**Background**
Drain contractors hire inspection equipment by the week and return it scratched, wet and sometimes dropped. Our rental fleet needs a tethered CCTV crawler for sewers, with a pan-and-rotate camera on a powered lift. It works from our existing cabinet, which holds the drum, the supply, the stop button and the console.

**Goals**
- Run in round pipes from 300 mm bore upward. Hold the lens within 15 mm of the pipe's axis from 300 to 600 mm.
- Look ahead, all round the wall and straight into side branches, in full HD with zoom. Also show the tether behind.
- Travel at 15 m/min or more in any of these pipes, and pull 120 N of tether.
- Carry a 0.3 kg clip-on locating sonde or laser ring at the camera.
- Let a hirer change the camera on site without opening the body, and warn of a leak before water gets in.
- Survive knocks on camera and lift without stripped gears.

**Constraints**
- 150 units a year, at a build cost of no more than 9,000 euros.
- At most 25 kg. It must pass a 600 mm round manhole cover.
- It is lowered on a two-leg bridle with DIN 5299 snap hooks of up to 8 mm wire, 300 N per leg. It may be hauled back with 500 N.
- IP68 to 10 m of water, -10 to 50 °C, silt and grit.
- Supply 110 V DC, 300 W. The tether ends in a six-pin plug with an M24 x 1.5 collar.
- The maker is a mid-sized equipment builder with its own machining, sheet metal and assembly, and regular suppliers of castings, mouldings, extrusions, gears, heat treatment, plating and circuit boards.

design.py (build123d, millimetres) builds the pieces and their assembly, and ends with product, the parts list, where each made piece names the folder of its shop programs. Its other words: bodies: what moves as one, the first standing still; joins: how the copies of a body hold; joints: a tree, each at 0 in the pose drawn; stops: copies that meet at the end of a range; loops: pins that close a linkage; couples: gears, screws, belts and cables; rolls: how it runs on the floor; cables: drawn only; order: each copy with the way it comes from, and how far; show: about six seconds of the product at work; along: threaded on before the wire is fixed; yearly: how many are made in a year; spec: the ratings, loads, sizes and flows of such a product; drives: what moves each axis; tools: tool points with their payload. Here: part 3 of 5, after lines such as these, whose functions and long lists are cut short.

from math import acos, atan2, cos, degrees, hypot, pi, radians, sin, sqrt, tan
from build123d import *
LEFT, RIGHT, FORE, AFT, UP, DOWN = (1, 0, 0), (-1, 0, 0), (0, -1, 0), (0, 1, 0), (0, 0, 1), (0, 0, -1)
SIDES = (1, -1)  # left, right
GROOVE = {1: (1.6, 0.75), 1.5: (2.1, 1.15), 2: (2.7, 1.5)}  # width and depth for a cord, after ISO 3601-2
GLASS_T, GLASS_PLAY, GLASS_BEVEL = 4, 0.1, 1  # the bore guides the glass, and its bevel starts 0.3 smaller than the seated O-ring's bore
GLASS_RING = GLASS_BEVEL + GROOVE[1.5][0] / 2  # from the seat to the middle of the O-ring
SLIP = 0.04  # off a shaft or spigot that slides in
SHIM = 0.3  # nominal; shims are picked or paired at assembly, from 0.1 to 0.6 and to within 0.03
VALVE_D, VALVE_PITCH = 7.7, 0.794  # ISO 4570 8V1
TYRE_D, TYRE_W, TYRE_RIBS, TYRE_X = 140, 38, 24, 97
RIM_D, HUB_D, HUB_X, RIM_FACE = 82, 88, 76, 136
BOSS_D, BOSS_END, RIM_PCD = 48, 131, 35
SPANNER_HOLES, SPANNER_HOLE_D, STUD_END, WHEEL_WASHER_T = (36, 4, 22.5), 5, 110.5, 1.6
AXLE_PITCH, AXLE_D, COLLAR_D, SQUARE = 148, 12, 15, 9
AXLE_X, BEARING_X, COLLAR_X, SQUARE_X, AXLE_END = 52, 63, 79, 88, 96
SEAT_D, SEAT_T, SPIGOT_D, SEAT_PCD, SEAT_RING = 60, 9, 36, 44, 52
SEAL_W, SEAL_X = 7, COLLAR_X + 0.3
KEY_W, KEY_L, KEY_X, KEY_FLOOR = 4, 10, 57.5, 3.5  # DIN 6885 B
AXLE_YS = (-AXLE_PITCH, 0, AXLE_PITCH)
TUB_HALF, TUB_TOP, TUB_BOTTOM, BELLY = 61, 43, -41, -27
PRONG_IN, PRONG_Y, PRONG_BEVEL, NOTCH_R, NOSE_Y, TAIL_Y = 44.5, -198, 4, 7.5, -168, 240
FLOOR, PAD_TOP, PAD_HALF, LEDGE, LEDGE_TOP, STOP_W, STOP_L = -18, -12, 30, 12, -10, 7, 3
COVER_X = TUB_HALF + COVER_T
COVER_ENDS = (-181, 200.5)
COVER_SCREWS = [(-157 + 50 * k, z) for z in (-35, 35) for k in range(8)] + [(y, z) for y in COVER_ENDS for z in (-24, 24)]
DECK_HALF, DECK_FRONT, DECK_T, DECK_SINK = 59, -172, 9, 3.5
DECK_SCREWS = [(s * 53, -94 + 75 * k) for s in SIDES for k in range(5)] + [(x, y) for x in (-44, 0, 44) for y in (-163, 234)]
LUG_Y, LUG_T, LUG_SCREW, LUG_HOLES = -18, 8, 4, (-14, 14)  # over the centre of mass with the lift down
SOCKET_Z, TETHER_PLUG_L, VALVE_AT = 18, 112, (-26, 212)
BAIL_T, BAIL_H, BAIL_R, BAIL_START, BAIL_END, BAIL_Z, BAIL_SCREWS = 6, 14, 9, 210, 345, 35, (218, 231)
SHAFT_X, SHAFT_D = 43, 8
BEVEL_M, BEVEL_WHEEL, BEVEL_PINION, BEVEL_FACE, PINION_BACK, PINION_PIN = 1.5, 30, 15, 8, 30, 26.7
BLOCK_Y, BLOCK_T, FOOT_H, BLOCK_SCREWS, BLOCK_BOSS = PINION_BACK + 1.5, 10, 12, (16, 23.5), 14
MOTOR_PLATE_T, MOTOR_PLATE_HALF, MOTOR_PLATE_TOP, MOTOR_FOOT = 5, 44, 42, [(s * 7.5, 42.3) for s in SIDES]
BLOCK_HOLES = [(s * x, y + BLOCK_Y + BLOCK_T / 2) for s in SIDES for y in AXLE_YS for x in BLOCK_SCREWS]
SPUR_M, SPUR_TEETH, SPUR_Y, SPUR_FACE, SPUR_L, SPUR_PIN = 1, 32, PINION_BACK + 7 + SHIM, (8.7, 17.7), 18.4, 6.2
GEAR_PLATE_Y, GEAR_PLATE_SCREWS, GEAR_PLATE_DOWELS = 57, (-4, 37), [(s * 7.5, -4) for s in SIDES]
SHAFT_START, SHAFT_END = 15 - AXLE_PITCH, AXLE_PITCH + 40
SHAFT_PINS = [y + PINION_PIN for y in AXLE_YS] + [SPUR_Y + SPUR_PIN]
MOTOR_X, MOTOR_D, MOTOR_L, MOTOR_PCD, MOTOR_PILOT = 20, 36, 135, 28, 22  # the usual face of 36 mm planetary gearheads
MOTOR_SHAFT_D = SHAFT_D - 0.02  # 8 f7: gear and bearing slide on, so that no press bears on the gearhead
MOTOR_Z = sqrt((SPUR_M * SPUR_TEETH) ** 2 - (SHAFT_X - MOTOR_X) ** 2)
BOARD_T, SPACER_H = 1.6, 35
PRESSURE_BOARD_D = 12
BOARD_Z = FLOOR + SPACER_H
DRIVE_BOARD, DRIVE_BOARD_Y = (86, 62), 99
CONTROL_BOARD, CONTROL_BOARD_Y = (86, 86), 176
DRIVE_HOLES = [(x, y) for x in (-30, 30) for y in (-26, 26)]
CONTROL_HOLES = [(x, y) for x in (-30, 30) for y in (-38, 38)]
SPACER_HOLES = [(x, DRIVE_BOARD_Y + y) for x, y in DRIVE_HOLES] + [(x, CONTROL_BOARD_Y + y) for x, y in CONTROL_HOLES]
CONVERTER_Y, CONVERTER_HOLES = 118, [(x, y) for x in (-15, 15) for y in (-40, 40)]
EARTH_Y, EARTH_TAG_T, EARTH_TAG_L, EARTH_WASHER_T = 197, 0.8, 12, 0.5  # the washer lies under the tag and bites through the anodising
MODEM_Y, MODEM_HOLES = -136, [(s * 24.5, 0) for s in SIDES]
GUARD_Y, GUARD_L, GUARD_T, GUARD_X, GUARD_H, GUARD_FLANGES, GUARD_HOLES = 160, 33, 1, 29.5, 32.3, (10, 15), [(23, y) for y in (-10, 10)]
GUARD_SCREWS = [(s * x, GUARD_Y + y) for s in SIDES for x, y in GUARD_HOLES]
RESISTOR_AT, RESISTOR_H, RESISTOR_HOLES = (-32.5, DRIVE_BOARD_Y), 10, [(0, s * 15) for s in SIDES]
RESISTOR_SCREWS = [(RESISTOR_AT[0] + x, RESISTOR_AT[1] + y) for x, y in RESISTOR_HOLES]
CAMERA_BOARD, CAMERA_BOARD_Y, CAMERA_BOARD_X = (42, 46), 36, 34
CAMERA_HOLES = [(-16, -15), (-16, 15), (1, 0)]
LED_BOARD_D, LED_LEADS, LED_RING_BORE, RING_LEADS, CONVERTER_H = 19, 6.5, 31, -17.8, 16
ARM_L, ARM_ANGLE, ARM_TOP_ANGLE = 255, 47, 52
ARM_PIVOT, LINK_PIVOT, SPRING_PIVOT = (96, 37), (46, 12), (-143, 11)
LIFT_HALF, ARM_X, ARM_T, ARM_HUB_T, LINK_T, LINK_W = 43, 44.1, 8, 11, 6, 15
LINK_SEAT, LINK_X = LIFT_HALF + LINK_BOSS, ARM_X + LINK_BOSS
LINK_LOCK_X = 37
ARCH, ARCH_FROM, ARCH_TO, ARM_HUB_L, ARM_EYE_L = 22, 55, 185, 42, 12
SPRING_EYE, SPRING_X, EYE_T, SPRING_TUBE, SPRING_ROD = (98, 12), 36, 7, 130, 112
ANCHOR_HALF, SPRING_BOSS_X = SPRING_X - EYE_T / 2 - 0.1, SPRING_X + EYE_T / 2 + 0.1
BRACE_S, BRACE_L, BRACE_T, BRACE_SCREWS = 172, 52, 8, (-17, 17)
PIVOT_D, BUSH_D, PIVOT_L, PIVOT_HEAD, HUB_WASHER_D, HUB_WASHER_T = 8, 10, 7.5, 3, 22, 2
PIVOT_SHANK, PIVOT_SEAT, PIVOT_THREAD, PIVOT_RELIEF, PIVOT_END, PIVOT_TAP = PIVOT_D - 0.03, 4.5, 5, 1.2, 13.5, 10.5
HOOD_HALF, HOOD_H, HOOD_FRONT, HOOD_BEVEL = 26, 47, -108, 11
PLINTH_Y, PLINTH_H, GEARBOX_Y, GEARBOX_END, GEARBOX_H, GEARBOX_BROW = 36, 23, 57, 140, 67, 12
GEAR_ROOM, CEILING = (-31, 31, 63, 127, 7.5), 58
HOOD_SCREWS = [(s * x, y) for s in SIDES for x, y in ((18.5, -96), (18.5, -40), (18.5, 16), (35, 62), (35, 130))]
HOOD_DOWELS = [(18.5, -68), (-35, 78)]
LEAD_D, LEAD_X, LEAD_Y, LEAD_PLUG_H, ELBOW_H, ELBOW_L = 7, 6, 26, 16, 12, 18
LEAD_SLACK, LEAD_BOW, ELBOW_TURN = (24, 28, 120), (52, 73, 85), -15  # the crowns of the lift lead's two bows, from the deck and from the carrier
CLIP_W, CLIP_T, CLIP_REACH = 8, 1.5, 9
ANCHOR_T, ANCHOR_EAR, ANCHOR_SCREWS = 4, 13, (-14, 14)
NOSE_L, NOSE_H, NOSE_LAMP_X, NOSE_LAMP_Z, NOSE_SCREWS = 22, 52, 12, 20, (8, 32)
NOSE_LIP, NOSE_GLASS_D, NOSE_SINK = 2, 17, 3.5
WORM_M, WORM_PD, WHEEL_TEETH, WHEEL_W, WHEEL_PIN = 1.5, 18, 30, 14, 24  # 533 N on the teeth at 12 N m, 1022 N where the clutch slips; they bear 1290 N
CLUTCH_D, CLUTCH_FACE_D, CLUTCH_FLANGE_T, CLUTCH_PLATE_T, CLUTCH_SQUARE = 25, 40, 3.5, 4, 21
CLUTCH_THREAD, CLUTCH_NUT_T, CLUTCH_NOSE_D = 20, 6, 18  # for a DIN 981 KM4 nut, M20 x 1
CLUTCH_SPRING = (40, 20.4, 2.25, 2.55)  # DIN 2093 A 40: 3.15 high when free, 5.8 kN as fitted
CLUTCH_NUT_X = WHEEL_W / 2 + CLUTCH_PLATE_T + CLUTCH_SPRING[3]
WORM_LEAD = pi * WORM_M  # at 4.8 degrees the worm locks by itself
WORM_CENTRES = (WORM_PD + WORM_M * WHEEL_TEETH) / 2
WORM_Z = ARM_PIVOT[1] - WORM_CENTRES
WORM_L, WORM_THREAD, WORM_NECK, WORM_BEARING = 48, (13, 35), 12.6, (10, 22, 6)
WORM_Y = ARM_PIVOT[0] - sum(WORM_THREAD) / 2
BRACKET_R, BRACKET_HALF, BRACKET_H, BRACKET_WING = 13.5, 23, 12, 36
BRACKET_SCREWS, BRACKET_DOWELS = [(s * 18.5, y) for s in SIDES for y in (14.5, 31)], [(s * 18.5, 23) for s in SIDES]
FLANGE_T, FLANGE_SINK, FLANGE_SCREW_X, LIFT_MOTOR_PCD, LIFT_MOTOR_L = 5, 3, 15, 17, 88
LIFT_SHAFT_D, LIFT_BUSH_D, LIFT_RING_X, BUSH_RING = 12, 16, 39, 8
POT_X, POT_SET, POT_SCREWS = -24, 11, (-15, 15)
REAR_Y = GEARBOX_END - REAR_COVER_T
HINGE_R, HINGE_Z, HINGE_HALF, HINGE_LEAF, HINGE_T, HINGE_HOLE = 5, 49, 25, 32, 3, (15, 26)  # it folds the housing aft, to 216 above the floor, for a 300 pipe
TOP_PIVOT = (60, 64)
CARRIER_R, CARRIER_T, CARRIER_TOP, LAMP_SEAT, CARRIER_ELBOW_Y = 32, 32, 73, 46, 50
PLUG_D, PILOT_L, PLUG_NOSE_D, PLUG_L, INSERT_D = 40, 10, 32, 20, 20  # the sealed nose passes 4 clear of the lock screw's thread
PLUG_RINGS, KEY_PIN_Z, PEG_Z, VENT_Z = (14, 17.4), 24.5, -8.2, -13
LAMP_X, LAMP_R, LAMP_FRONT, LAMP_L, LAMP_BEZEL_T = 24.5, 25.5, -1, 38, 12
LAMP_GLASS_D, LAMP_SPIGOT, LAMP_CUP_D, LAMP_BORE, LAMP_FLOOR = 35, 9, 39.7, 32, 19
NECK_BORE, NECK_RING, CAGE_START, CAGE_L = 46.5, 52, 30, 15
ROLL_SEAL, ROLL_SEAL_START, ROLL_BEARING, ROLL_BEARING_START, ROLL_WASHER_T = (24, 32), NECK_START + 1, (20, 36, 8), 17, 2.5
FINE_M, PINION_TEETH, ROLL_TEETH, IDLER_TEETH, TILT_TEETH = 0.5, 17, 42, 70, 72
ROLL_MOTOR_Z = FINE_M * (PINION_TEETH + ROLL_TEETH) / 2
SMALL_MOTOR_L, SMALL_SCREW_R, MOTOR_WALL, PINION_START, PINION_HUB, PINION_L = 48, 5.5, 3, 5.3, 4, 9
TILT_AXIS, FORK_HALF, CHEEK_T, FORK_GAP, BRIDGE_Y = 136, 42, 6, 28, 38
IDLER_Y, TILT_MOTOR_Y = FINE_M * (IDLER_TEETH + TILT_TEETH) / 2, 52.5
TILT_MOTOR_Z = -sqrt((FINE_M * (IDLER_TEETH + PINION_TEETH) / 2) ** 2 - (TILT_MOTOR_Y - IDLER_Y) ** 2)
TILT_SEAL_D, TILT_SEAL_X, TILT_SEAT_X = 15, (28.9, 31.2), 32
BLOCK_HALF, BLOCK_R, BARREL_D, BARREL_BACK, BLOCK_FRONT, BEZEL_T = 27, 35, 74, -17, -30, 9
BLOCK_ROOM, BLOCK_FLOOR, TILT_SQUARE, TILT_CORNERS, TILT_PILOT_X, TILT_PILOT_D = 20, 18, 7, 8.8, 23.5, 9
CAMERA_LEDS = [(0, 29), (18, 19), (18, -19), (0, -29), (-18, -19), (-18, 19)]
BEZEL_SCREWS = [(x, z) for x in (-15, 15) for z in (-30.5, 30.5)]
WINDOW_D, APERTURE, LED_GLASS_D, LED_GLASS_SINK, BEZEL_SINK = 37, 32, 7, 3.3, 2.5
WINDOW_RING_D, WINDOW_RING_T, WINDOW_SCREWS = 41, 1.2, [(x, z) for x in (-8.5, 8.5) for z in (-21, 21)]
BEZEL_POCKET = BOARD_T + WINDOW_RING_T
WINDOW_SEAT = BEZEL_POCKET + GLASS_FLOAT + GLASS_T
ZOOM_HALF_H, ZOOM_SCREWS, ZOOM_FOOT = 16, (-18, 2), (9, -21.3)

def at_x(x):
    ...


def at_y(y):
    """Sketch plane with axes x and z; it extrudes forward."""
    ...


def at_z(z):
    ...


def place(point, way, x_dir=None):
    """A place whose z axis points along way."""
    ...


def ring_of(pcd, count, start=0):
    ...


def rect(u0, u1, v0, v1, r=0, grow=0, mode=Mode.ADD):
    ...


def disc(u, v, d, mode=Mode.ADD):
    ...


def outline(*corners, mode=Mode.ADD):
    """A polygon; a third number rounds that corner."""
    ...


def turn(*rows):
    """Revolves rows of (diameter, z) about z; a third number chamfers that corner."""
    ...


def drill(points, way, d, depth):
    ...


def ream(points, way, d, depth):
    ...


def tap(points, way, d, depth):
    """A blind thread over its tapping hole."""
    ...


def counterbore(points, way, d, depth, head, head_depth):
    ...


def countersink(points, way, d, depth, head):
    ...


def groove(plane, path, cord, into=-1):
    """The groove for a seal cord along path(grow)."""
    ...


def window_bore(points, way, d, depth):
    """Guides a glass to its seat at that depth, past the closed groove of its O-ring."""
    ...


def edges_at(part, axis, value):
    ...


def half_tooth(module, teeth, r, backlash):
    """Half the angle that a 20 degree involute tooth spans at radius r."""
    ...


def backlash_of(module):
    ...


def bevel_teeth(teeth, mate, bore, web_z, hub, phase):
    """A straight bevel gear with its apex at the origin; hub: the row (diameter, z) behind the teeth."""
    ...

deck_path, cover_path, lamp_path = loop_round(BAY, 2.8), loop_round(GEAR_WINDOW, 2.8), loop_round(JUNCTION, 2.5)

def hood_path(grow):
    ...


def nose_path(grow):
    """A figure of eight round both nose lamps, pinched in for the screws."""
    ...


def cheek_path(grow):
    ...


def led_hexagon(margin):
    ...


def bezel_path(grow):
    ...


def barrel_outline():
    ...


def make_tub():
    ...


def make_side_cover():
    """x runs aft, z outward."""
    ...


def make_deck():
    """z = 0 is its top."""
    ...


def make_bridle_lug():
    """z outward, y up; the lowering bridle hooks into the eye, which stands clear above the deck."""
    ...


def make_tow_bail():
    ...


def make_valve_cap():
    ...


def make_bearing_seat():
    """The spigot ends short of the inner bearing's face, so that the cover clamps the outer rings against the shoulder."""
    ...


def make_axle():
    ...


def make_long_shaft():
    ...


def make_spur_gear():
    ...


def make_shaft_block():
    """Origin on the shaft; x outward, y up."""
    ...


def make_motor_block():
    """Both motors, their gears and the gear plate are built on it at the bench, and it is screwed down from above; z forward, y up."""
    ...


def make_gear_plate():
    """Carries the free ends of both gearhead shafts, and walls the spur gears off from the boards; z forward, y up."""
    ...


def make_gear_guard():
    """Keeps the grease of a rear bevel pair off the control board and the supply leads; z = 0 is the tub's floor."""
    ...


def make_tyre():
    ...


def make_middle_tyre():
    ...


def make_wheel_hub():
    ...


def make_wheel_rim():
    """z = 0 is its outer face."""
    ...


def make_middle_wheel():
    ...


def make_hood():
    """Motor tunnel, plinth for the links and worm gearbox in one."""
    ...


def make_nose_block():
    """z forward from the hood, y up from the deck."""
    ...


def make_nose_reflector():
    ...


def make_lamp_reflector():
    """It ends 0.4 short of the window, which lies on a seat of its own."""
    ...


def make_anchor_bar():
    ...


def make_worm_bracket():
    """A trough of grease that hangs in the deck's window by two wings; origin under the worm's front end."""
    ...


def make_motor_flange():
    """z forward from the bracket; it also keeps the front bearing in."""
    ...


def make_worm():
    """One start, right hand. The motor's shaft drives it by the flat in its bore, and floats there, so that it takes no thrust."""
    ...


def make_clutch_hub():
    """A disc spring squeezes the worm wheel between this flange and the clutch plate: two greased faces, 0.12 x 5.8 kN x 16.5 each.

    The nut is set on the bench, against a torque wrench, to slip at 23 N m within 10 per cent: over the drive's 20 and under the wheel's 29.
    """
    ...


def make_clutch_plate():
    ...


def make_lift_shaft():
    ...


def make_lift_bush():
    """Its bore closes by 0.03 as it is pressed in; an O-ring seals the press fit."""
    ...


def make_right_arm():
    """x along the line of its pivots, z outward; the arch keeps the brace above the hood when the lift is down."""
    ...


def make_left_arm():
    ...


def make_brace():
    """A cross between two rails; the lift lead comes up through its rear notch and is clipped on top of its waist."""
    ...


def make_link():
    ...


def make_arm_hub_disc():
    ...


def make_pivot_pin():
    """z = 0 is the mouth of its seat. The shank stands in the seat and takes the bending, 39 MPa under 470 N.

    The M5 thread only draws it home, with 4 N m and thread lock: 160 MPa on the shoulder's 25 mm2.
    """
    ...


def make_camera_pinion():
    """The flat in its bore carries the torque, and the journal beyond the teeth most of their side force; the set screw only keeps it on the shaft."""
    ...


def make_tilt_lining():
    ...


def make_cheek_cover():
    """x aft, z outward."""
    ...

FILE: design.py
def make_camera_bezel():
    """z forward from the block."""
    with BuildPart() as bezel:
        with BuildSketch():
            barrel_outline()
        extrude(amount=BEZEL_T)
        chamfer(edges_at(bezel, Axis.Z, BEZEL_T), 1)
        extrude(led_hexagon(4.2), BEZEL_POCKET, dir=UP, mode=Mode.SUBTRACT)
        groove(Plane.XY, bezel_path, 1, 1)
        window_bore([(0, 0, BEZEL_POCKET)], DOWN, WINDOW_D, WINDOW_SEAT - BEZEL_POCKET)
        tap([(x, y, BEZEL_POCKET) for x, y in WINDOW_SCREWS], DOWN, 2, 4)
        countersink([(0, 0, BEZEL_T)], UP, APERTURE, BEZEL_T, APERTURE + 3)
        counterbore([(x, y, BEZEL_T) for x, y in CAMERA_LEDS], UP, 5.8, BEZEL_T, LED_GLASS_D + 0.1, LED_GLASS_SINK)
        drill([(x, y, BEZEL_T) for x, y in BEZEL_SCREWS], UP, 2.9, BEZEL_T)
        with BuildSketch(at_z(BEZEL_T)):  # the screws' heads lie in notches that are open to the rim
            for x, y in BEZEL_SCREWS:
                SlotCenterPoint((1.1 * x, 1.1 * y), (x, y), 5)
        extrude(amount=-BEZEL_SINK, mode=Mode.SUBTRACT)
    return bezel.part


def make_window_ring():
    """The steel seat behind the camera's window, screwed into the bezel by four ears; it takes the water's push and any knock on the glass."""
    with BuildPart() as seat:
        with BuildSketch():
            Circle(WINDOW_RING_D / 2)
            for x, y in WINDOW_SCREWS:
                SlotCenterPoint((0.8 * x, 0.8 * y), (x, y), 5.4)
                disc(x, y, 2.4, Mode.SUBTRACT)
            Circle(APERTURE / 2, mode=Mode.SUBTRACT)
        extrude(amount=WINDOW_RING_T)
    return seat.part


def make_zoom_bracket():
    """1 mm sheet under the zoom module."""
    with BuildPart() as bracket:
        with BuildSketch(at_x(0)):
            outline((-24, 0), (BLOCK_FLOOR, 0, 2), (BLOCK_FLOOR, -7.8), (BLOCK_FLOOR - 1, -7.8), (BLOCK_FLOOR - 1, -1, 1), (-24, -1))
        extrude(amount=13, both=True)
        drill([(0, y, 0) for y in ZOOM_SCREWS], UP, 2.4, 1)
        drill([(s * ZOOM_FOOT[0], BLOCK_FLOOR, ZOOM_FOOT[1] + ZOOM_HALF_H) for s in SIDES], AFT, 2.4, 1)
    return bracket.part


# ---------------------------------------------------------------- circuit boards


def plain_board(size, holes, hole_d):
    with BuildPart() as board:
        with BuildSketch():
            RectangleRounded(*size, 3)
            with Locations(*holes):
                Circle(hole_d / 2, mode=Mode.SUBTRACT)
        extrude(amount=BOARD_T)
    return board.part


def make_drive_board():
    return plain_board(DRIVE_BOARD, DRIVE_HOLES, 3.2)


def make_control_board():
    return plain_board(CONTROL_BOARD, CONTROL_HOLES, 3.2)


def make_camera_board():
    return plain_board(CAMERA_BOARD, CAMERA_HOLES, 2.2)


def make_pressure_board():
    return ring(0, PRESSURE_BOARD_D, BOARD_T)


def make_led_board():
    return ring(0, LED_BOARD_D, BOARD_T)


def make_led_ring_board():
    with BuildPart() as board:
        extrude(led_hexagon(4), BOARD_T, dir=UP)
        drill([(0, 0, BOARD_T)], UP, LED_RING_BORE, BOARD_T)
        drill([(x, y, BOARD_T) for x, y in WINDOW_SCREWS], UP, 2.2, BOARD_T)
    return board.part


# ---------------------------------------------------------------- bought parts

CAP_HEAD = {2: (3.8, 1.5), 2.5: (4.5, 2), 3: (5.5, 2.5), 4: (7, 3), 5: (8.5, 4), 6: (10, 5)}  # ISO 4762: head, key


def lathe_part(*rows):
    with BuildPart() as part:
        turn(*rows)
    return part.part


def ring(bore, outside, width):
    return lathe_part((bore, 0), (outside, 0), (outside, width), (bore, width))


def hexagon(across, z0, z1, mode=Mode.ADD):
    with BuildSketch(at_z(z0), mode=Mode.PRIVATE) as six:
        RegularPolygon(across / 2, 6, major_radius=False)
    extrude(six.sketch, z1 - z0, dir=UP, mode=mode)


def socket_screw(d, length, head, key, top, deep):
    with BuildPart() as screw:
        turn((0, -length), (d, -length, 0.12 * d), *head, (0, top))
        hexagon(key, top - deep, top, Mode.SUBTRACT)
    return screw.part


def cap_screw(d, length):
    head, key = CAP_HEAD[d]
    return socket_screw(d, length, [(d, 0), (head, 0), (head, d, 0.1 * d)], key, d, 0.55 * d)


def button_screw(d, length):
    head = [(d, 0), (1.9 * d, 0), (1.9 * d, 0.08 * d), (1.72 * d, 0.22 * d), (1.3 * d, 0.42 * d), (0.85 * d, 0.55 * d)]
    return socket_screw(d, length, head, {3: 2, 4: 2.5, 5: 3, 6: 4}[d], 0.55 * d, 0.35 * d)


def flat_screw(d, length):
    return socket_screw(d, length, [(d, -0.62 * d), (2.24 * d, 0)], {3: 2, 4: 2.5}[d], 0, 0.44 * d)


def set_screw(d, length):
    return socket_screw(d, length, [(d, 0)], d / 2, 0, min(0.39 * length, 0.6 * d))


def cone_screw(d, length, blunt):
    """ISO 4027: a 90 degree point, cut short by blunt."""
    with BuildPart() as screw:
        turn((0, -length), (d, -length, d / 2 - blunt), (d, 0), (0, 0))
        hexagon(d / 2, -0.6 * d, 0, Mode.SUBTRACT)
    return screw.part


def dowel(d, length):
    return lathe_part((0, 0), (d, 0, 0.3), (d, length, 0.3), (0, length))


def spring_pin(d, length):
    """ISO 8752 as it sits in its hole, without the slit."""
    return lathe_part((0.6 * d, 0), (d, 0, 0.3), (d, length, 0.3), (0.6 * d, length))


def o_ring(bore, cord):
    with BuildPart() as seal:
        Torus((bore + cord) / 2, cord / 2)
    return seal.part


def cord_ring(path, cord):
    """An O-ring as it lies in its groove; z = 0 is the grooved face."""
    lie = cord / 2 - GROOVE[cord][1]
    line = path(0).face().outer_wire().moved(Pos(0, 0, lie))
    start = line.order_edges()[0]
    with BuildPart() as seal:
        with BuildSketch(Plane(start @ 0, UP, start % 0)):
            Circle(cord / 2)
        sweep(path=line)
    return seal.part


def lip_seal(shaft, outside, width):
    """Housing after DIN 3760. Two sprung lips back to back, with grease between them: one holds the gas in, the other the water out."""
    half = [(shaft + 1, 0.6), (shaft - 0.3, width / 2 - 1.2), (shaft + 0.6, width / 2 - 0.3), (shaft + 2, width / 2 - 0.3), (shaft + 2.8, 0.8), (outside - 2.4, 0.8),
            (outside - 2.4, width / 2), (outside, width / 2, 0.3)]
    return lathe_part(*[(d, width / 2 + s * z, *edge) for s in SIDES for d, z, *edge in half[::s]])


def bearing_rings(bore, outside, width, flange=0, flange_t=1):
    race = bore + 0.32 * (outside - bore)
    rim = [(flange, 0), (flange, flange_t), (outside, flange_t)] if flange else [(outside, 0, 0.3)]
    return lathe_part((bore, 0, 0.3), (race, 0), (race, width), (bore, width, 0.3)), lathe_part((race + 0.6, 0), *rim, (outside, width, 0.3), (race + 0.6, width))


def make_bevel_wheel():
    back = BEARING_X - SHIM - SHAFT_X
    with BuildPart() as wheel:
        bevel_teeth(BEVEL_WHEEL, BEVEL_PINION, AXLE_D, AXLE_X - SHAFT_X, (22, back - 0.5), 0)
        turn((AXLE_D, back - 1), (17, back - 1), (17, back), (AXLE_D, back))  # this nose bears on the shim, and that on the bearing's inner ring
        with BuildSketch():
            rect(0, KEY_FLOOR + KEY_W + 0.2, -KEY_W / 2, KEY_W / 2)
        extrude(amount=back, mode=Mode.SUBTRACT)
    return wheel.part


def make_bevel_pinion():
    back = PINION_BACK - SHIM
    with BuildPart() as pinion:
        bevel_teeth(BEVEL_PINION, BEVEL_WHEEL, SHAFT_D, 16, (17, back - 0.2), 180 / BEVEL_PINION)
        turn((SHAFT_D, back - 1), (10.4, back - 1), (10.4, back), (SHAFT_D, back))
        drill([(0, 9, PINION_PIN)], AFT, 3, 18)
    return pinion.part


def make_worm_wheel():
    """Throated: it wraps the worm, which lies on +x, and each gap follows the worm's thread."""
    pitch_r, half, throat = WORM_M * WHEEL_TEETH / 2, WHEEL_W / 2, WORM_PD / 2 - WORM_M

    def gap(wrap):
        def flank(side, rise):
            r = pitch_r + rise * WORM_M
            angle = pi / WHEEL_TEETH - half_tooth(WORM_M, WHEEL_TEETH, r, backlash_of(WORM_M))
            return Vector(r * cos(angle), side * r * sin(angle) / cos(radians(wrap)) + WORM_LEAD * wrap / 360)

        a, b = ([flank(side, rise) for rise in (-1.25, 0, 1.2)] for side in (-1, 1))
        section = Wire([Edge.make_three_point_arc(*a), Edge.make_line(a[2], b[2]), Edge.make_three_point_arc(*b[::-1]), Edge.make_line(b[0], a[0])])
        return section.rotate(Axis((WORM_CENTRES, 0, 0), AFT), wrap)

    with BuildPart() as wheel:
        with BuildSketch(Plane.XZ):
            outline(*[(r, s * z) for s in SIDES for r, z in ((CLUTCH_D / 2, half), (pitch_r - 0.5, half), (pitch_r + 1.5 * WORM_M, half - 3))[::s]])
            disc(WORM_CENTRES, 0, 2 * throat, Mode.SUBTRACT)
        revolve(axis=Axis.Z)
        with PolarLocations(0, WHEEL_TEETH, 180 / WHEEL_TEETH):
            add(Solid.make_loft([gap(wrap) for wrap in range(-45, 46, 15)]), mode=Mode.SUBTRACT)
        ream([(0, 0, half)], UP, CLUTCH_D, WHEEL_W)
    return wheel.part


def disc_spring(outside, bore, thickness, height):
    """As it is squeezed to that height; its rim lies on z = 0."""
    return lathe_part((outside, 0), (outside, thickness), (bore + 1, height), (bore, height), (bore, height - thickness), (outside - 1, 0))


def make_clutch_nut():
    with BuildPart() as nut:
        turn((CLUTCH_THREAD, 0), (26, 0), (32, 1.7), (32, CLUTCH_NUT_T), (CLUTCH_THREAD, CLUTCH_NUT_T))
        with BuildSketch():
            with PolarLocations(16, 4):
                Rectangle(4, 4)
        extrude(amount=CLUTCH_NUT_T, mode=Mode.SUBTRACT)
    return nut.part


def window(d):
    """z = 0 is its bevelled face, which goes in first."""
    return lathe_part((0, 0), (d - GLASS_BEVEL, 0), (d, GLASS_BEVEL), (d, GLASS_T, 0.2), (0, GLASS_T))


def make_key():
    with BuildPart() as key:
        with BuildSketch(at_x(KEY_FLOOR)):
            Rectangle(KEY_W, KEY_L)
        extrude(amount=KEY_W)
    return key.part


def motor_case(d, length, gearhead, pilot, shaft, holes, thread):
    """Gearhead, motor and encoder behind z = 0."""
    with BuildPart() as case:
        turn((shaft + 0.1, 2), (pilot - SLIP, 2), (pilot - SLIP, 0), (d, 0, 0.3), (d, -gearhead), (d - 1, -gearhead), (d - 1, 0.1 * length - length),
             (d - 3, 0.1 * length - length), (d - 3, -length, 0.5), (0, -length), (0, -8), (shaft + 0.1, -8))
        drill([(u, v, 0) for u, v in holes], UP, thread, 2.5 * thread)
    return case.part


def motor_shaft(d, length, pin=0):
    """With a cross hole, or else a flat on +x."""
    with BuildPart() as shaft:
        turn((0, -7.9), (d, -7.9), (d, length, 0.3), (0, length))
        if pin:
            drill([(0, d / 2, pin)], AFT, 3, d)
        else:
            with BuildSketch(at_x(d / 2 - 0.5)):
                rect(-d, d, 4, length)
            extrude(amount=1, mode=Mode.SUBTRACT)
    return shaft.part


def spring_end(eye_d, *rows):
    with BuildPart() as end:
        turn(*rows)
        with BuildSketch(at_x(0)):
            Circle(eye_d / 2)
        extrude(amount=EYE_T / 2, both=True)
        drill([(EYE_T / 2, 0, 0)], LEFT, PIVOT_D, EYE_T)
    return end.part


def make_gas_spring_tube():
    return spring_end(15, (0, 5), (6.5, 5), (6.5, 13), (15, 13, 2), (15, SPRING_TUBE, 1), (6.1, SPRING_TUBE), (6.1, SPRING_TUBE - 10),
                      (12.1, SPRING_TUBE - 10), (12.1, 30), (0, 30))


def make_gas_spring_rod():
    return spring_end(14, (0, 5), (6, 5), (6, SPRING_ROD - 6), (12, SPRING_ROD - 6), (12, SPRING_ROD), (0, SPRING_ROD))


def make_height_sensor():
    """x up, toward the gearbox's ceiling."""
    top = CEILING - ARM_PIVOT[1]
    with BuildPart() as case:
        with BuildSketch():
            Circle(11)
            rect(0, top, -11, 11)
            rect(top - 3, top, -19, 19)
            Circle(8.55, mode=Mode.SUBTRACT)
        extrude(amount=4, both=True)
        drill([(top, y, 0) for y in POT_SCREWS], LEFT, 3.4, 3)
    return case.part


def make_height_sensor_rotor():
    with BuildPart() as rotor:
        add(ring(LIFT_SHAFT_D, 17, POT_SET + 3))
        drill([(8.5, 0, POT_SET)], LEFT, 3, 4)
    return rotor.part


def fitting(thread, length, across, high, *rows):
    """A screw-in part: its thread below z = 0, a hexagon, and the rows above it."""
    with BuildPart() as part:
        turn((0, -length), (thread, -length, 0.5), (thread, 0), (0, 0))
        hexagon(across, 0, high)
        turn((0, high), *rows, (0, rows[-1][1]))
    return part.part


def make_elbow():
    foot = fitting(12, 8, 16, 3.5, (14, 3.5), (14, ELBOW_H + 7.5, 2.5))
    with BuildPart() as elbow:
        add(foot)
        for d, start, end in ((12, 0, 9), (15, 9, ELBOW_L)):
            with BuildSketch(at_x(start)):
                disc(0, ELBOW_H, d)
            extrude(amount=end - start)
    return elbow.part


def make_lead_clip():
    """z = 0 lies on the brace, with the screw at the origin; the lead runs along y."""
    r = LEAD_D / 2 + CLIP_T
    with BuildPart() as clip:
        with BuildSketch(at_y(0)):
            rect(-4, CLIP_REACH, 0, CLIP_T)
            disc(CLIP_REACH, r, 2 * r)
            disc(CLIP_REACH, r, LEAD_D, Mode.SUBTRACT)
        extrude(amount=CLIP_W / 2, both=True)
        drill([(0, 0, CLIP_T)], UP, 3.4, CLIP_T)
    return clip.part


def hinge_leaf(way):
    """About x. The lower leaf (way -1) has the pin and the outer knuckles; the upper one has the middle knuckle, whose nose stops it at 90 degrees."""
    r, face, middle = HINGE_R - 0.2, HINGE_T - HINGE_R, HINGE_HALF / 2
    with BuildPart() as leaf:
        with BuildSketch(at_x(0)):
            Circle(r)
            rect(-HINGE_R, face, *sorted((0, way * HINGE_LEAF / 2)))
            if way > 0:
                rect(0, 2 * HINGE_R, face, face + HINGE_R)
        extrude(amount=middle - 0.1 if way > 0 else HINGE_HALF, both=True)
        with BuildSketch(at_x(0)):
            Circle(2.55 if way > 0 else HINGE_LEAF)
            if way < 0:
                Circle(2.5, mode=Mode.SUBTRACT)
        extrude(amount=middle, both=True, mode=Mode.SUBTRACT)
        with BuildSketch(at_y(face)):
            rect(-HINGE_HALF, HINGE_HALF, *sorted((way * (HINGE_R + 0.5), way * HINGE_LEAF)), 2)
        extrude(amount=HINGE_T)
        drill([(s * HINGE_HOLE[0], face, way * HINGE_HOLE[1]) for s in SIDES], AFT, 4.5, HINGE_T)
    return leaf.part


def contact_insert(thickness):
    """z = 0 is its back, where a peg clocks it."""
    with BuildPart() as insert:
        add(ring(0, INSERT_D - 0.1, thickness))
        with BuildSketch():
            disc(0, PEG_Z, 1.9)
        extrude(amount=-2)
    return insert.part


def make_tether_plug():
    return lathe_part((24, 0), (31, 0, 1), (31, 20, 1), (25, 20), (25, 54), (15, 64), (14, 64), (10, TETHER_PLUG_L), (0, TETHER_PLUG_L), (0, 11), (24, 11))


def make_spacer():
    with BuildPart() as spacer:
        hexagon(5.5, 0, SPACER_H)
        turn((0, -5), (3, -5, 0.3), (3, 0), (0, 0))
        drill([(0, 0, SPACER_H)], UP, 3, 7)
    return spacer.part


def make_earth_tag():
    with BuildPart() as tag:
        with BuildSketch():
            Circle(4)
            rect(-1.5, 1.5, 0, EARTH_TAG_L)
            Circle(2.15, mode=Mode.SUBTRACT)
        extrude(amount=EARTH_TAG_T)
        with BuildSketch(at_y(EARTH_TAG_L)):
            disc(0, 2.1, 4)
        extrude(amount=EARTH_TAG_L / 2)
    return tag.part


def hexagon_nut(d, across, height):
    with BuildPart() as nut:
        hexagon(across, 0, height)
        drill([(0, 0, height)], UP, d, height)
    return nut.part


def potted_module(base, case, holes):
    with BuildPart() as module:
        for length, width, height in (base, case):
            with BuildSketch():
                RectangleRounded(length, width, 2)
            extrude(amount=height)
        drill([(x, y, base[2]) for x, y in holes], UP, 3.4, base[2])
    return module.part


def make_zoom_module():
    with BuildPart() as module:
        with BuildSketch(at_y(22)):
            RectangleRounded(30, 2 * ZOOM_HALF_H, 1.5)
        extrude(amount=46)
        with BuildSketch(at_y(-24)):
            Circle(14.5)
        extrude(amount=6)
        drill([(0, y, -ZOOM_HALF_H) for y in ZOOM_SCREWS], DOWN, 2, 4)
    return module.part

MOTOR_HOLES, LIFT_MOTOR_HOLES = ring_of(MOTOR_PCD, 4, 45), ring_of(LIFT_MOTOR_PCD, 4, 45)
SMALL_MOTOR_HOLES = [(0, s * SMALL_SCREW_R) for s in SIDES]

# ---------------------------------------------------------------- where things stand

BODY = Pos(0, 0, TYRE_D / 2)
DECK = BODY * Pos(0, 0, TUB_TOP + DECK_T)
ARM_WAY = Vector(0, -cos(radians(ARM_ANGLE)), sin(radians(ARM_ANGLE)))
ARM = DECK * place((0, *ARM_PIVOT), RIGHT, ARM_WAY)
LINK = DECK * place((0, *LINK_PIVOT), RIGHT, ARM_WAY)
HEAD = Pos((ARM * Pos(ARM_L, 0)).position - Vector(0, *TOP_PIVOT))
LAMP = HEAD * Pos(0, 0, LAMP_SEAT + LAMP_R)
ROLL = HEAD * place((0, 0, 0), FORE, UP)
TILT = HEAD * Pos(0, -TILT_AXIS, 0)
BEZEL = TILT * place((0, BLOCK_FRONT, 0), FORE)
NOSE = DECK * place((0, HOOD_FRONT, 0), FORE)
REAR = DECK * Pos(0, REAR_Y, GEARBOX_H)
WORM = DECK * place((0, WORM_Y, WORM_Z), AFT, UP)
FLANGE = DECK * place((0, WORM_Y, WORM_Z), FORE)
LIFT_SHAFT = DECK * place((0, *ARM_PIVOT), LEFT, DOWN)
ROLL_MOTOR = ROLL * place((ROLL_MOTOR_Z, 0, CAGE_START + CAGE_L), DOWN)
TILT_MOTOR = TILT * place((FORK_GAP, TILT_MOTOR_Y, TILT_MOTOR_Z), LEFT)
DRIVE_PCB, CONTROL_PCB = BODY * Pos(0, DRIVE_BOARD_Y, BOARD_Z), BODY * Pos(0, CONTROL_BOARD_Y, BOARD_Z)
CAMERA_PCB = TILT * place((-CAMERA_BOARD_X, CAMERA_BOARD_Y, 0), RIGHT)
MODEM = BODY * Pos(0, MODEM_Y, FLOOR)
HINGE = DECK * Pos(0, GEARBOX_END + HINGE_R, HINGE_Z)
CARRIER_ELBOW = HEAD * Pos(0, CARRIER_ELBOW_Y, CARRIER_TOP) * Rot(0, 0, ELBOW_TURN)
CLIP = ARM * place((BRACE_S, ARCH + BRACE_T / 2, CLIP_REACH - LEAD_X), AFT, DOWN)
SPRING_FOOT, SPRING_TOP = (DECK * Pos(0, *SPRING_PIVOT)).position, (ARM * Pos(*SPRING_EYE)).position
SPRING_WAY = (SPRING_TOP - SPRING_FOOT).normalized()
AXLES = [(s, y) for s in SIDES for y in AXLE_YS]
CORNERS = [(s, y) for s, y in AXLES if y]


def point(frame, x=0, y=0, z=0):
    return [round(v, 4) for v in (frame * Pos(x, y, z)).position]


def way_of(frame, *local):
    return [b - a for a, b in zip(point(frame), point(frame, *local))]


def on_axle(s, y, x):
    return BODY * place((s * x, y, 0), (s, 0, 0))


def on_shaft(s, y):
    return BODY * place((s * SHAFT_X, y, 0), AFT, (s, 0, 0))


def meshing(toward, teeth, mate, turned=0):
    """How far a gear is turned to mesh with one that is turned so, and from which it lies toward that angle."""
    return (toward + 180 + (180 + (toward - turned) * teeth) / mate) % (360 / mate)


def on_motor(s, y, turning=True):
    angle = meshing(degrees(atan2(-s * MOTOR_Z, MOTOR_X - SHAFT_X)), SPUR_TEETH, SPUR_TEETH)
    return BODY * place((s * MOTOR_X, y, MOTOR_Z), AFT, (s, 0, 0)) * Rot(0, 0, angle * turning)


def beside(frame, s, u, v, x):
    """On an arm or link, x out from the centre plane, and facing outward."""
    return frame * place((u, v, -s * x), (0, 0, -s))


def in_lamp(s, y):
    return LAMP * place((s * LAMP_X, y, 0), FORE, (-s, 0, 0))


def in_nose(s, z):
    return NOSE * place((s * NOSE_LAMP_X, NOSE_LAMP_Z, z), UP, (-s, 0, 0))


def on_tilt(s, x, y=0, z=0):
    return TILT * place((s * x, y, z), (s, 0, 0))


IDLER_TURN = meshing(0, TILT_TEETH, IDLER_TEETH)
TILT_PINION_TURN = meshing(degrees(atan2(TILT_MOTOR_Z, TILT_MOTOR_Y - IDLER_Y)), IDLER_TEETH, PINION_TEETH, IDLER_TURN)
SMALL_SHAFTS = (ROLL_MOTOR, TILT_MOTOR * Rot(0, 0, TILT_PINION_TURN + 5 * 360 / PINION_TEETH))
PIVOTS = [beside(frame, s, u, 0, x) for s in SIDES for frame, u, x in ((ARM, ARM_L, LIFT_HALF), (LINK, ARM_L, LINK_SEAT), (LINK, 0, LINK_SEAT))]
CROSS_PIN = place((0, -8, 0), AFT)

if __name__ == "__main__":
    side_cover, cover_seal, bridle_lug = make_side_cover(), cord_ring(cover_path, 2), make_bridle_lug()
    seat, axle, key, bevel_wheel, bevel_pinion = make_bearing_seat(), make_axle(), make_key(), make_bevel_wheel(), make_bevel_pinion()
    long_shaft, spur_gear, shaft_block, gear_guard = make_long_shaft(), make_spur_gear(), make_shaft_block(), make_gear_guard()
    hub, rim, tyre, middle_wheel, middle_tyre = make_wheel_hub(), make_wheel_rim(), make_tyre(), make_middle_wheel(), make_middle_tyre()
    link, pivot_pin, lift_bush, hub_washer = make_link(), make_pivot_pin(), make_lift_bush(), make_arm_hub_disc()
    spring_tube, spring_rod, elbow, spacer = make_gas_spring_tube(), make_gas_spring_rod(), make_elbow(), make_spacer()
    led_board, nose_reflector, lamp_reflector = make_led_board(), make_nose_reflector(), make_lamp_reflector()
    pressure_board = make_pressure_board()
    dust_cap = lathe_part((VALVE_D, 0), (10.5, 0), (10.5, 9, 1.5), (0, 9), (0, 5), (VALVE_D, 5))
    cheek_cover, cheek_seal, camera_pinion = make_cheek_cover(), cord_ring(cheek_path, 1.5), make_camera_pinion()
    drive_motor = motor_case(MOTOR_D, MOTOR_L, 52, MOTOR_PILOT, SHAFT_D, MOTOR_HOLES, 3)
    drive_shaft = motor_shaft(MOTOR_SHAFT_D, GEAR_PLATE_Y + 4.5 - BLOCK_Y, SPUR_Y + SPUR_PIN - BLOCK_Y)
    camera_motor, camera_shaft = motor_case(16, SMALL_MOTOR_L, 22, 6.5, 3, SMALL_MOTOR_HOLES, 2), motor_shaft(3, 14)
    axle_bearing, shaft_bearing, worm_bearing = bearing_rings(12, 28, 8), bearing_rings(8, 22, 7, 25, 1.5), bearing_rings(*WORM_BEARING)
    roll_bearing, tilt_bearing, motor_bearing = bearing_rings(*ROLL_BEARING), bearing_rings(10, 19, 5, 21), bearing_rings(8, 16, 5, 18)
    axle_seal, tilt_seal = lip_seal(COLLAR_D, 24, SEAL_W), lathe_part((9.8, 0, 0.4), (TILT_SEAL_D, 0, 0.3), (TILT_SEAL_D, 2.2, 0.3), (9.8, 2.2, 0.4))
    seal_washer, relief_valve = ring(10.5, 18.9, TILT_SEAT_X - TILT_SEAL_X[1] - 0.2), fitting(8, 8, 11, 3, (7, 3), (7, 8), (13, 8), (13, 15, 1.5))
    seat_ring, shaft_ring, plug_ring, lamp_ring = (o_ring(bore, 1.5) for bore in (SEAT_RING - 1.5, 9.5, 29.5, LAMP_GLASS_D))
    nose_ring, bush_ring = o_ring(NOSE_GLASS_D, 1.5), o_ring(14.5, 1)
    pivot_bush = lathe_part((PIVOT_D, -1), (15, -1), (15, 0), (BUSH_D + 0.06, 0), (BUSH_D + 0.06, LINK_T, 0.3), (PIVOT_D, LINK_T))
    fill_valve, rear_camera = fitting(8, 8, 12, 2.8, (VALVE_D, 2.8), (VALVE_D, 10, 0.5)), fitting(20, 20, 27, 3, (25, 3), (25, 7, 1.5))
    gear_washer, wheel_washer = ring(4.3, 15, 1.2), ring(6.4, 18, WHEEL_WASHER_T)
    nose_glass, lamp_glass, led_glass = window(NOSE_GLASS_D), window(LAMP_GLASS_D), ring(0, LED_GLASS_D, 3)
    bearing_shim, gear_shim, shaft_shim, tilt_lining = ring(25, 35, SHIM), ring(12.1, 16, SHIM), ring(8.1, 12, SHIM), make_tilt_lining()
    wheel_stud, wheel_nut, blanking_screw, set_3x8 = set_screw(6, 25), hexagon_nut(6, 10, 5.2), set_screw(2.5, 2.5), set_screw(3, 8)
    pin_3x10, pin_3x16, set_2x2 = dowel(3, 10), spring_pin(3, 16), set_screw(2, 2.5)
    cap = {size: cap_screw(*size) for size in ((2, 4), (2, 5), (2, 6), (2.5, 8), (2.5, 12), (2.5, 16), (2.5, 25), (3, 8), (3, 10), (3, 12), (3, 25), (4, 6), (4, 10), (4, 12), (4, 16), (4, 20), (6, 12))}
    button = {size: button_screw(*size) for size in ((3, 6), (3, 10), (3, 12), (4, 8), (5, 14), (6, 10))}
    flat = {size: flat_screw(*size) for size in ((3, 8), (3, 10), (4, 12), (4, 16))}

    assembly = Compound(children=[
        BODY * make_tub(),  # Tub-1
        *[on_axle(s, 0, TUB_HALF) * side_cover for s in SIDES],  # Side cover
        *[on_axle(s, 0, TUB_HALF) * cover_seal for s in SIDES],  # Side cover O-ring
        *[on_axle(s, y, COVER_X) * Pos(0, z) * button[3, 10] for s in SIDES for y, z in COVER_SCREWS],  # Side cover screw
        *[on_axle(s, y, TUB_HALF - 6.5) * pin_3x10 for s in SIDES for y in COVER_ENDS],  # Side cover dowel
        DECK * make_deck(),  # Deck-1
        BODY * Pos(0, 0, TUB_TOP) * cord_ring(deck_path, 2),  # Deck O-ring-1
        *[DECK * Pos(x, y, -DECK_SINK) * cap[4, 12] for x, y in DECK_SCREWS],  # Deck screw
        *[BODY * place((s * DECK_HALF, LUG_Y, TUB_TOP), (s, 0, 0), (0, s, 0)) * bridle_lug for s in SIDES],  # Bridle lug
        *[BODY * place((s * (DECK_HALF + LUG_T), LUG_Y + y, TUB_TOP + LUG_SCREW), (s, 0, 0)) * cap[4, 16] for s in SIDES for y in LUG_HOLES],  # Lug screw
        BODY * Pos(0, BAIL_END, BAIL_Z) * make_tow_bail(),  # Tow bail-1
        *[BODY * place((s * (TUB_HALF + BAIL_T), y, BAIL_Z), (s, 0, 0)) * button[5, 14] for s in SIDES for y in BAIL_SCREWS],  # Bail screw
        BODY * place((0, TAIL_Y, SOCKET_Z), AFT) * fitting(20, 14, 28, 4, (24, 4), (24, 15, 1)),  # Tail socket-1
        BODY * place((0, TAIL_Y + 4, SOCKET_Z), AFT) * make_tether_plug(),  # Tether plug-1
        DECK * Pos(*VALVE_AT) * fill_valve,  # Fill valve-1
        DECK * Pos(*VALVE_AT) * make_valve_cap(),  # Valve cap-1
        *[on_axle(s, y, COVER_X) * seat for s, y in AXLES],  # Bearing seat
        *[on_axle(s, y, COVER_X - 0.4) * seat_ring for s, y in AXLES],  # Seat O-ring
        *[on_axle(s, y, TUB_HALF) * place((u, v, 0), DOWN) * flat[3, 10] for s, y in AXLES for u, v in ring_of(SEAT_PCD, 4, 45)],  # Seat screw
        *[on_axle(s, y, SEAL_X) * axle_seal for s, y in AXLES],  # Axle seal
        *[on_axle(s, y, BEARING_X + x) * axle_bearing[0] for s, y in AXLES for x in (8, 0)],  # Axle bearing inner ring
        *[on_axle(s, y, BEARING_X + x) * axle_bearing[1] for s, y in AXLES for x in (8, 0)],  # Axle bearing outer ring
        *[on_axle(s, y, BEARING_X - SHIM) * bearing_shim for s, y in AXLES],  # Bearing shim
        *[on_axle(s, y, BEARING_X - SHIM) * gear_shim for s, y in AXLES],  # Gear shim
        *[on_axle(s, y, AXLE_X) * axle for s, y in AXLES],  # Axle
        *[on_axle(s, y, KEY_X) * key for s, y in AXLES],  # Axle key
        *[on_axle(s, y, SHAFT_X) * bevel_wheel for s, y in AXLES],  # Bevel gear
        *[on_axle(s, y, AXLE_X - 1.2) * gear_washer for s, y in AXLES],  # Gear washer
        *[on_axle(s, y, AXLE_X - 1.2) * Rot(180, 0, 0) * button[4, 8] for s, y in AXLES],  # Gear screw
        *[on_shaft(s, SHAFT_START) * long_shaft for s in SIDES],  # Long shaft
        *[on_shaft(s, y) * bevel_pinion for s, y in AXLES],  # Bevel pinion
        *[on_shaft(s, y + PINION_BACK) * shaft_bearing[0] for s, y in AXLES],  # Shaft bearing inner ring
        *[on_shaft(s, y + PINION_BACK) * shaft_bearing[1] for s, y in AXLES],  # Shaft bearing outer ring
        *[on_shaft(s, y - SHIM) * shaft_shim for s in SIDES for y in (PINION_BACK, SPUR_Y)],  # Shaft shim
        *[BODY * place((s * SHAFT_X, y + BLOCK_Y + BLOCK_T / 2, 0), (0, -s, 0), (s, 0, 0)) * shaft_block for s, y in AXLES],  # Shaft block
        BODY * place((0, BLOCK_Y, 0), FORE) * make_motor_block(),  # Motor block-1
        BODY * place((0, GEAR_PLATE_Y, 0), FORE) * make_gear_plate(),  # Gear plate-1
        *[BODY * place((x, GEAR_PLATE_Y - 6, z), AFT) * pin_3x10 for x, z in GEAR_PLATE_DOWELS],  # Gear plate dowel
        *[BODY * place((0, GEAR_PLATE_Y + MOTOR_PLATE_T, z), AFT) * button[3, 12] for z in GEAR_PLATE_SCREWS],  # Gear plate screw
        *[on_motor(s, GEAR_PLATE_Y - 1, False) * motor_bearing[0] for s in SIDES],  # Motor bearing inner ring
        *[on_motor(s, GEAR_PLATE_Y - 1, False) * motor_bearing[1] for s in SIDES],  # Motor bearing outer ring
        *[BODY * place((0, GUARD_Y, FLOOR), UP, (s, 0, 0)) * gear_guard for s in SIDES],  # Gear guard
        *[BODY * Pos(x, y, FLOOR + GUARD_T) * button[3, 6] for x, y in GUARD_SCREWS],  # Guard screw
        *[BODY * Pos(x, y, PAD_TOP + FOOT_H) * cap[4, 20] for x, y in BLOCK_HOLES],  # Block screw
        *[BODY * Pos(x, y, LEDGE_TOP + FOOT_H) * cap[4, 20] for x, y in MOTOR_FOOT],  # Motor block screw
        *[on(s, SPUR_Y) * spur_gear for on in (on_shaft, on_motor) for s in SIDES],  # Spur gear
        *[on_shaft(s, y) * CROSS_PIN * pin_3x16 for s in SIDES for y in SHAFT_PINS],  # Cross pin
        *[on_motor(s, SPUR_Y + SPUR_PIN) * CROSS_PIN * pin_3x16 for s in SIDES],  # Cross pin
        *[on_motor(s, BLOCK_Y, False) * drive_motor for s in SIDES],  # Drive motor
        *[on_motor(s, BLOCK_Y) * drive_shaft for s in SIDES],  # Drive motor shaft
        *[on_motor(s, BLOCK_Y + MOTOR_PLATE_T, False) * Pos(u, v) * button[3, 10] for s in SIDES for u, v in MOTOR_HOLES],  # Drive motor screw
        BODY * Pos(0, CONVERTER_Y, FLOOR) * potted_module((38, 90, 3), (38, 68, CONVERTER_H), CONVERTER_HOLES),  # Converter-1
        *[BODY * Pos(x, CONVERTER_Y + y, FLOOR + 3) * cap[3, 8] for x, y in CONVERTER_HOLES],  # Converter screw
        BODY * Pos(*RESISTOR_AT, FLOOR) * potted_module((25, 38, 3), (25, 22, RESISTOR_H), RESISTOR_HOLES),  # Braking resistor-1
        *[BODY * Pos(x, y, FLOOR + 3) * cap[3, 8] for x, y in RESISTOR_SCREWS],  # Resistor screw
        BODY * Pos(0, EARTH_Y, FLOOR) * ring(4.3, 8, EARTH_WASHER_T),  # Earth toothed washer-1
        BODY * Pos(0, EARTH_Y, FLOOR + EARTH_WASHER_T) * make_earth_tag(),  # Earth tag-1
        BODY * Pos(0, EARTH_Y, FLOOR + EARTH_WASHER_T + EARTH_TAG_T) * cap[4, 6],  # Earth screw-1
        *[BODY * Pos(x, y, FLOOR) * spacer for x, y in SPACER_HOLES],  # Board spacer
        DRIVE_PCB * make_drive_board(),  # Drive board-1
        CONTROL_PCB * make_control_board(),  # Control board-1
        *[BODY * Pos(x, y, BOARD_Z + BOARD_T) * button[3, 6] for x, y in SPACER_HOLES],  # Board screw
        *[on_axle(s, y, HUB_X) * hub for s, y in CORNERS],  # Wheel hub
        *[on_axle(s, y, RIM_FACE) * rim for s, y in CORNERS],  # Wheel rim
        *[on_axle(s, y, TYRE_X) * tyre for s, y in CORNERS],  # Tyre
        *[on_axle(s, y, RIM_FACE) * Pos(u, v) * flat[4, 12] for s, y in CORNERS for u, v in ring_of(RIM_PCD, 6)],  # Rim screw
        *[on_axle(s, 0, HUB_X) * middle_wheel for s in SIDES],  # Middle wheel
        *[on_axle(s, 0, HUB_X) * middle_tyre for s in SIDES],  # Middle tyre
        *[on_axle(s, y, AXLE_END) * wheel_washer for s, y in AXLES],  # Wheel washer
        *[on_axle(s, y, AXLE_END + WHEEL_WASHER_T) * cap[6, 12] for s, y in CORNERS],  # Wheel screw
        *[on_axle(s, 0, STUD_END) * wheel_stud for s in SIDES],  # Wheel stud
        *[on_axle(s, 0, AXLE_END + WHEEL_WASHER_T) * wheel_nut for s in SIDES],  # Wheel nut
        DECK * make_hood(),  # Hood-1
        DECK * cord_ring(hood_path, 1.5),  # Hood O-ring-1
        *[DECK * place((x, y, DECK_SINK - DECK_T), DOWN) * cap[3, 12] for x, y in HOOD_SCREWS],  # Hood screw
        *[DECK * Pos(x, y, -3.5) * pin_3x10 for x, y in HOOD_DOWELS],  # Hood dowel
        NOSE * make_nose_block(),  # Nose block-1
        NOSE * place((0, NOSE_LAMP_Z, 0), DOWN) * cord_ring(nose_path, 1.5),  # Nose block O-ring-1
        *[NOSE * Pos(0, y, NOSE_L - NOSE_SINK) * cap[3, 25] for y in NOSE_SCREWS],  # Nose screw
        *[in_nose(s, 0) * led_board for s in SIDES],  # LED board
        *[in_nose(s, BOARD_T) * nose_reflector for s in SIDES],  # Nose reflector
        *[in_nose(s, NOSE_L - NOSE_LIP) * Rot(180, 0, 0) * nose_glass for s in SIDES],  # Nose window
        *[in_nose(s, NOSE_L - NOSE_LIP - GLASS_RING) * nose_ring for s in SIDES],  # Nose window O-ring
        DECK * Pos(0, WORM_Y) * make_worm_bracket(),  # Worm bracket-1
        *[DECK * Pos(x, WORM_Y + y, BRACKET_H) * cap[4, 20] for x, y in BRACKET_SCREWS],  # Bracket screw
        *[DECK * Pos(x, WORM_Y + y, -4) * pin_3x10 for x, y in BRACKET_DOWELS],  # Bracket dowel
        WORM * make_worm(),  # Worm-1
        *[WORM * Pos(0, 0, z) * worm_bearing[0] for z in (WORM_L - WORM_BEARING[2], 0)],  # Worm bearing inner ring
        *[WORM * Pos(0, 0, z) * worm_bearing[1] for z in (WORM_L - WORM_BEARING[2], 0)],  # Worm bearing outer ring
        FLANGE * make_motor_flange(),  # Motor flange-1
        *[FLANGE * Pos(s * FLANGE_SCREW_X, 0, FLANGE_T) * cap[3, 12] for s in SIDES],  # Flange screw
        WORM * Pos(0, 0, -FLANGE_T) * motor_case(22, LIFT_MOTOR_L, 42, 10, 6, LIFT_MOTOR_HOLES, 2),  # Lift motor-1
        WORM * Pos(0, 0, -FLANGE_T) * motor_shaft(6, 18),  # Lift motor shaft-1
        *[FLANGE * place((u, v, FLANGE_SINK), DOWN) * cap[2, 6] for u, v in LIFT_MOTOR_HOLES],  # Lift motor screw
        LIFT_SHAFT * make_lift_shaft(),  # Lift shaft-1
        LIFT_SHAFT * make_worm_wheel(),  # Worm wheel-1
        LIFT_SHAFT * make_clutch_hub(),  # Clutch hub-1
        LIFT_SHAFT * Pos(0, 0, WHEEL_W / 2) * make_clutch_plate(),  # Clutch plate-1
        LIFT_SHAFT * Pos(0, 0, WHEEL_W / 2 + CLUTCH_PLATE_T) * disc_spring(*CLUTCH_SPRING),  # Clutch disc spring-1
        LIFT_SHAFT * Pos(0, 0, CLUTCH_NUT_X) * make_clutch_nut(),  # Clutch nut-1
        LIFT_SHAFT * place((-CLUTCH_NOSE_D / 2, 0, WHEEL_PIN), LEFT) * spring_pin(4, CLUTCH_NOSE_D),  # Worm wheel pin-1
        *[beside(ARM, s, 0, 0, LIFT_HALF) * lift_bush for s in SIDES],  # Lift bush
        *[beside(ARM, s, 0, 0, LIFT_HALF - BUSH_RING) * bush_ring for s in SIDES],  # Lift bush O-ring
        *[beside(ARM, s, 0, 0, LIFT_RING_X) * shaft_ring for s in SIDES],  # Lift shaft O-ring
        DECK * place((POT_X, *ARM_PIVOT), LEFT, UP) * make_height_sensor(),  # Lift potentiometer-1
        LIFT_SHAFT * Pos(0, 0, POT_X - 4) * make_height_sensor_rotor(),  # Lift potentiometer rotor-1
        LIFT_SHAFT * place(((LIFT_SHAFT_D - SLIP) / 2 + 3, 0, POT_X - 4 + POT_SET), LEFT) * set_screw(3, 3),  # Potentiometer set screw-1
        *[DECK * place((POT_X, ARM_PIVOT[0] + y, CEILING - 3), DOWN) * cap[3, 8] for y in POT_SCREWS],  # Potentiometer screw
        ARM * Pos(0, 0, -ARM_X) * make_left_arm(),  # Left arm-1
        ARM * Pos(0, 0, ARM_X) * make_right_arm(),  # Right arm-1
        *[beside(ARM, s, 0, 0, ARM_X + ARM_HUB_T - HUB_WASHER_T) * hub_washer for s in SIDES],  # Arm hub disc
        *[beside(ARM, s, 0, 0, ARM_X + ARM_HUB_T) * button[6, 10] for s in SIDES],  # Arm screw
        ARM * place((BRACE_S, ARCH, 0), FORE) * make_brace(),  # Brace-1
        *[beside(ARM, s, BRACE_S + u, ARCH, ARM_X + ARM_T) * flat[4, 16] for s in SIDES for u in BRACE_SCREWS],  # Brace screw
        *[beside(LINK, s, 0, 0, LINK_X) * link for s in SIDES],  # Link
        *[frame * Pos(0, 0, ARM_X - LIFT_HALF) * pivot_bush for frame in PIVOTS],  # Pivot bush
        *[frame * pivot_pin for frame in PIVOTS],  # Pivot pin
        *[DECK * place((s * ANCHOR_HALF, *SPRING_PIVOT), (s, 0, 0)) * pivot_pin for s in SIDES],  # Pivot pin
        *[beside(ARM, -s, *SPRING_EYE, -SPRING_BOSS_X) * pivot_pin for s in SIDES],  # Pivot pin
        *[DECK * place((s * LINK_LOCK_X, LINK_PIVOT[0] - PIVOT_THREAD / 2 - 8, LINK_PIVOT[1]), FORE) * set_3x8 for s in SIDES],  # Pivot lock screw
        DECK * Pos(0, SPRING_PIVOT[0]) * make_anchor_bar(),  # Anchor bar-1
        *[DECK * Pos(x, SPRING_PIVOT[0], ANCHOR_T) * flat[3, 8] for x in ANCHOR_SCREWS],  # Anchor screw
        *[Pos(s * SPRING_X, 0) * place(SPRING_FOOT, tuple(SPRING_WAY)) * spring_tube for s in SIDES],  # Gas spring tube
        *[Pos(s * SPRING_X, 0) * place(SPRING_TOP, tuple(-SPRING_WAY)) * spring_rod for s in SIDES],  # Gas spring rod
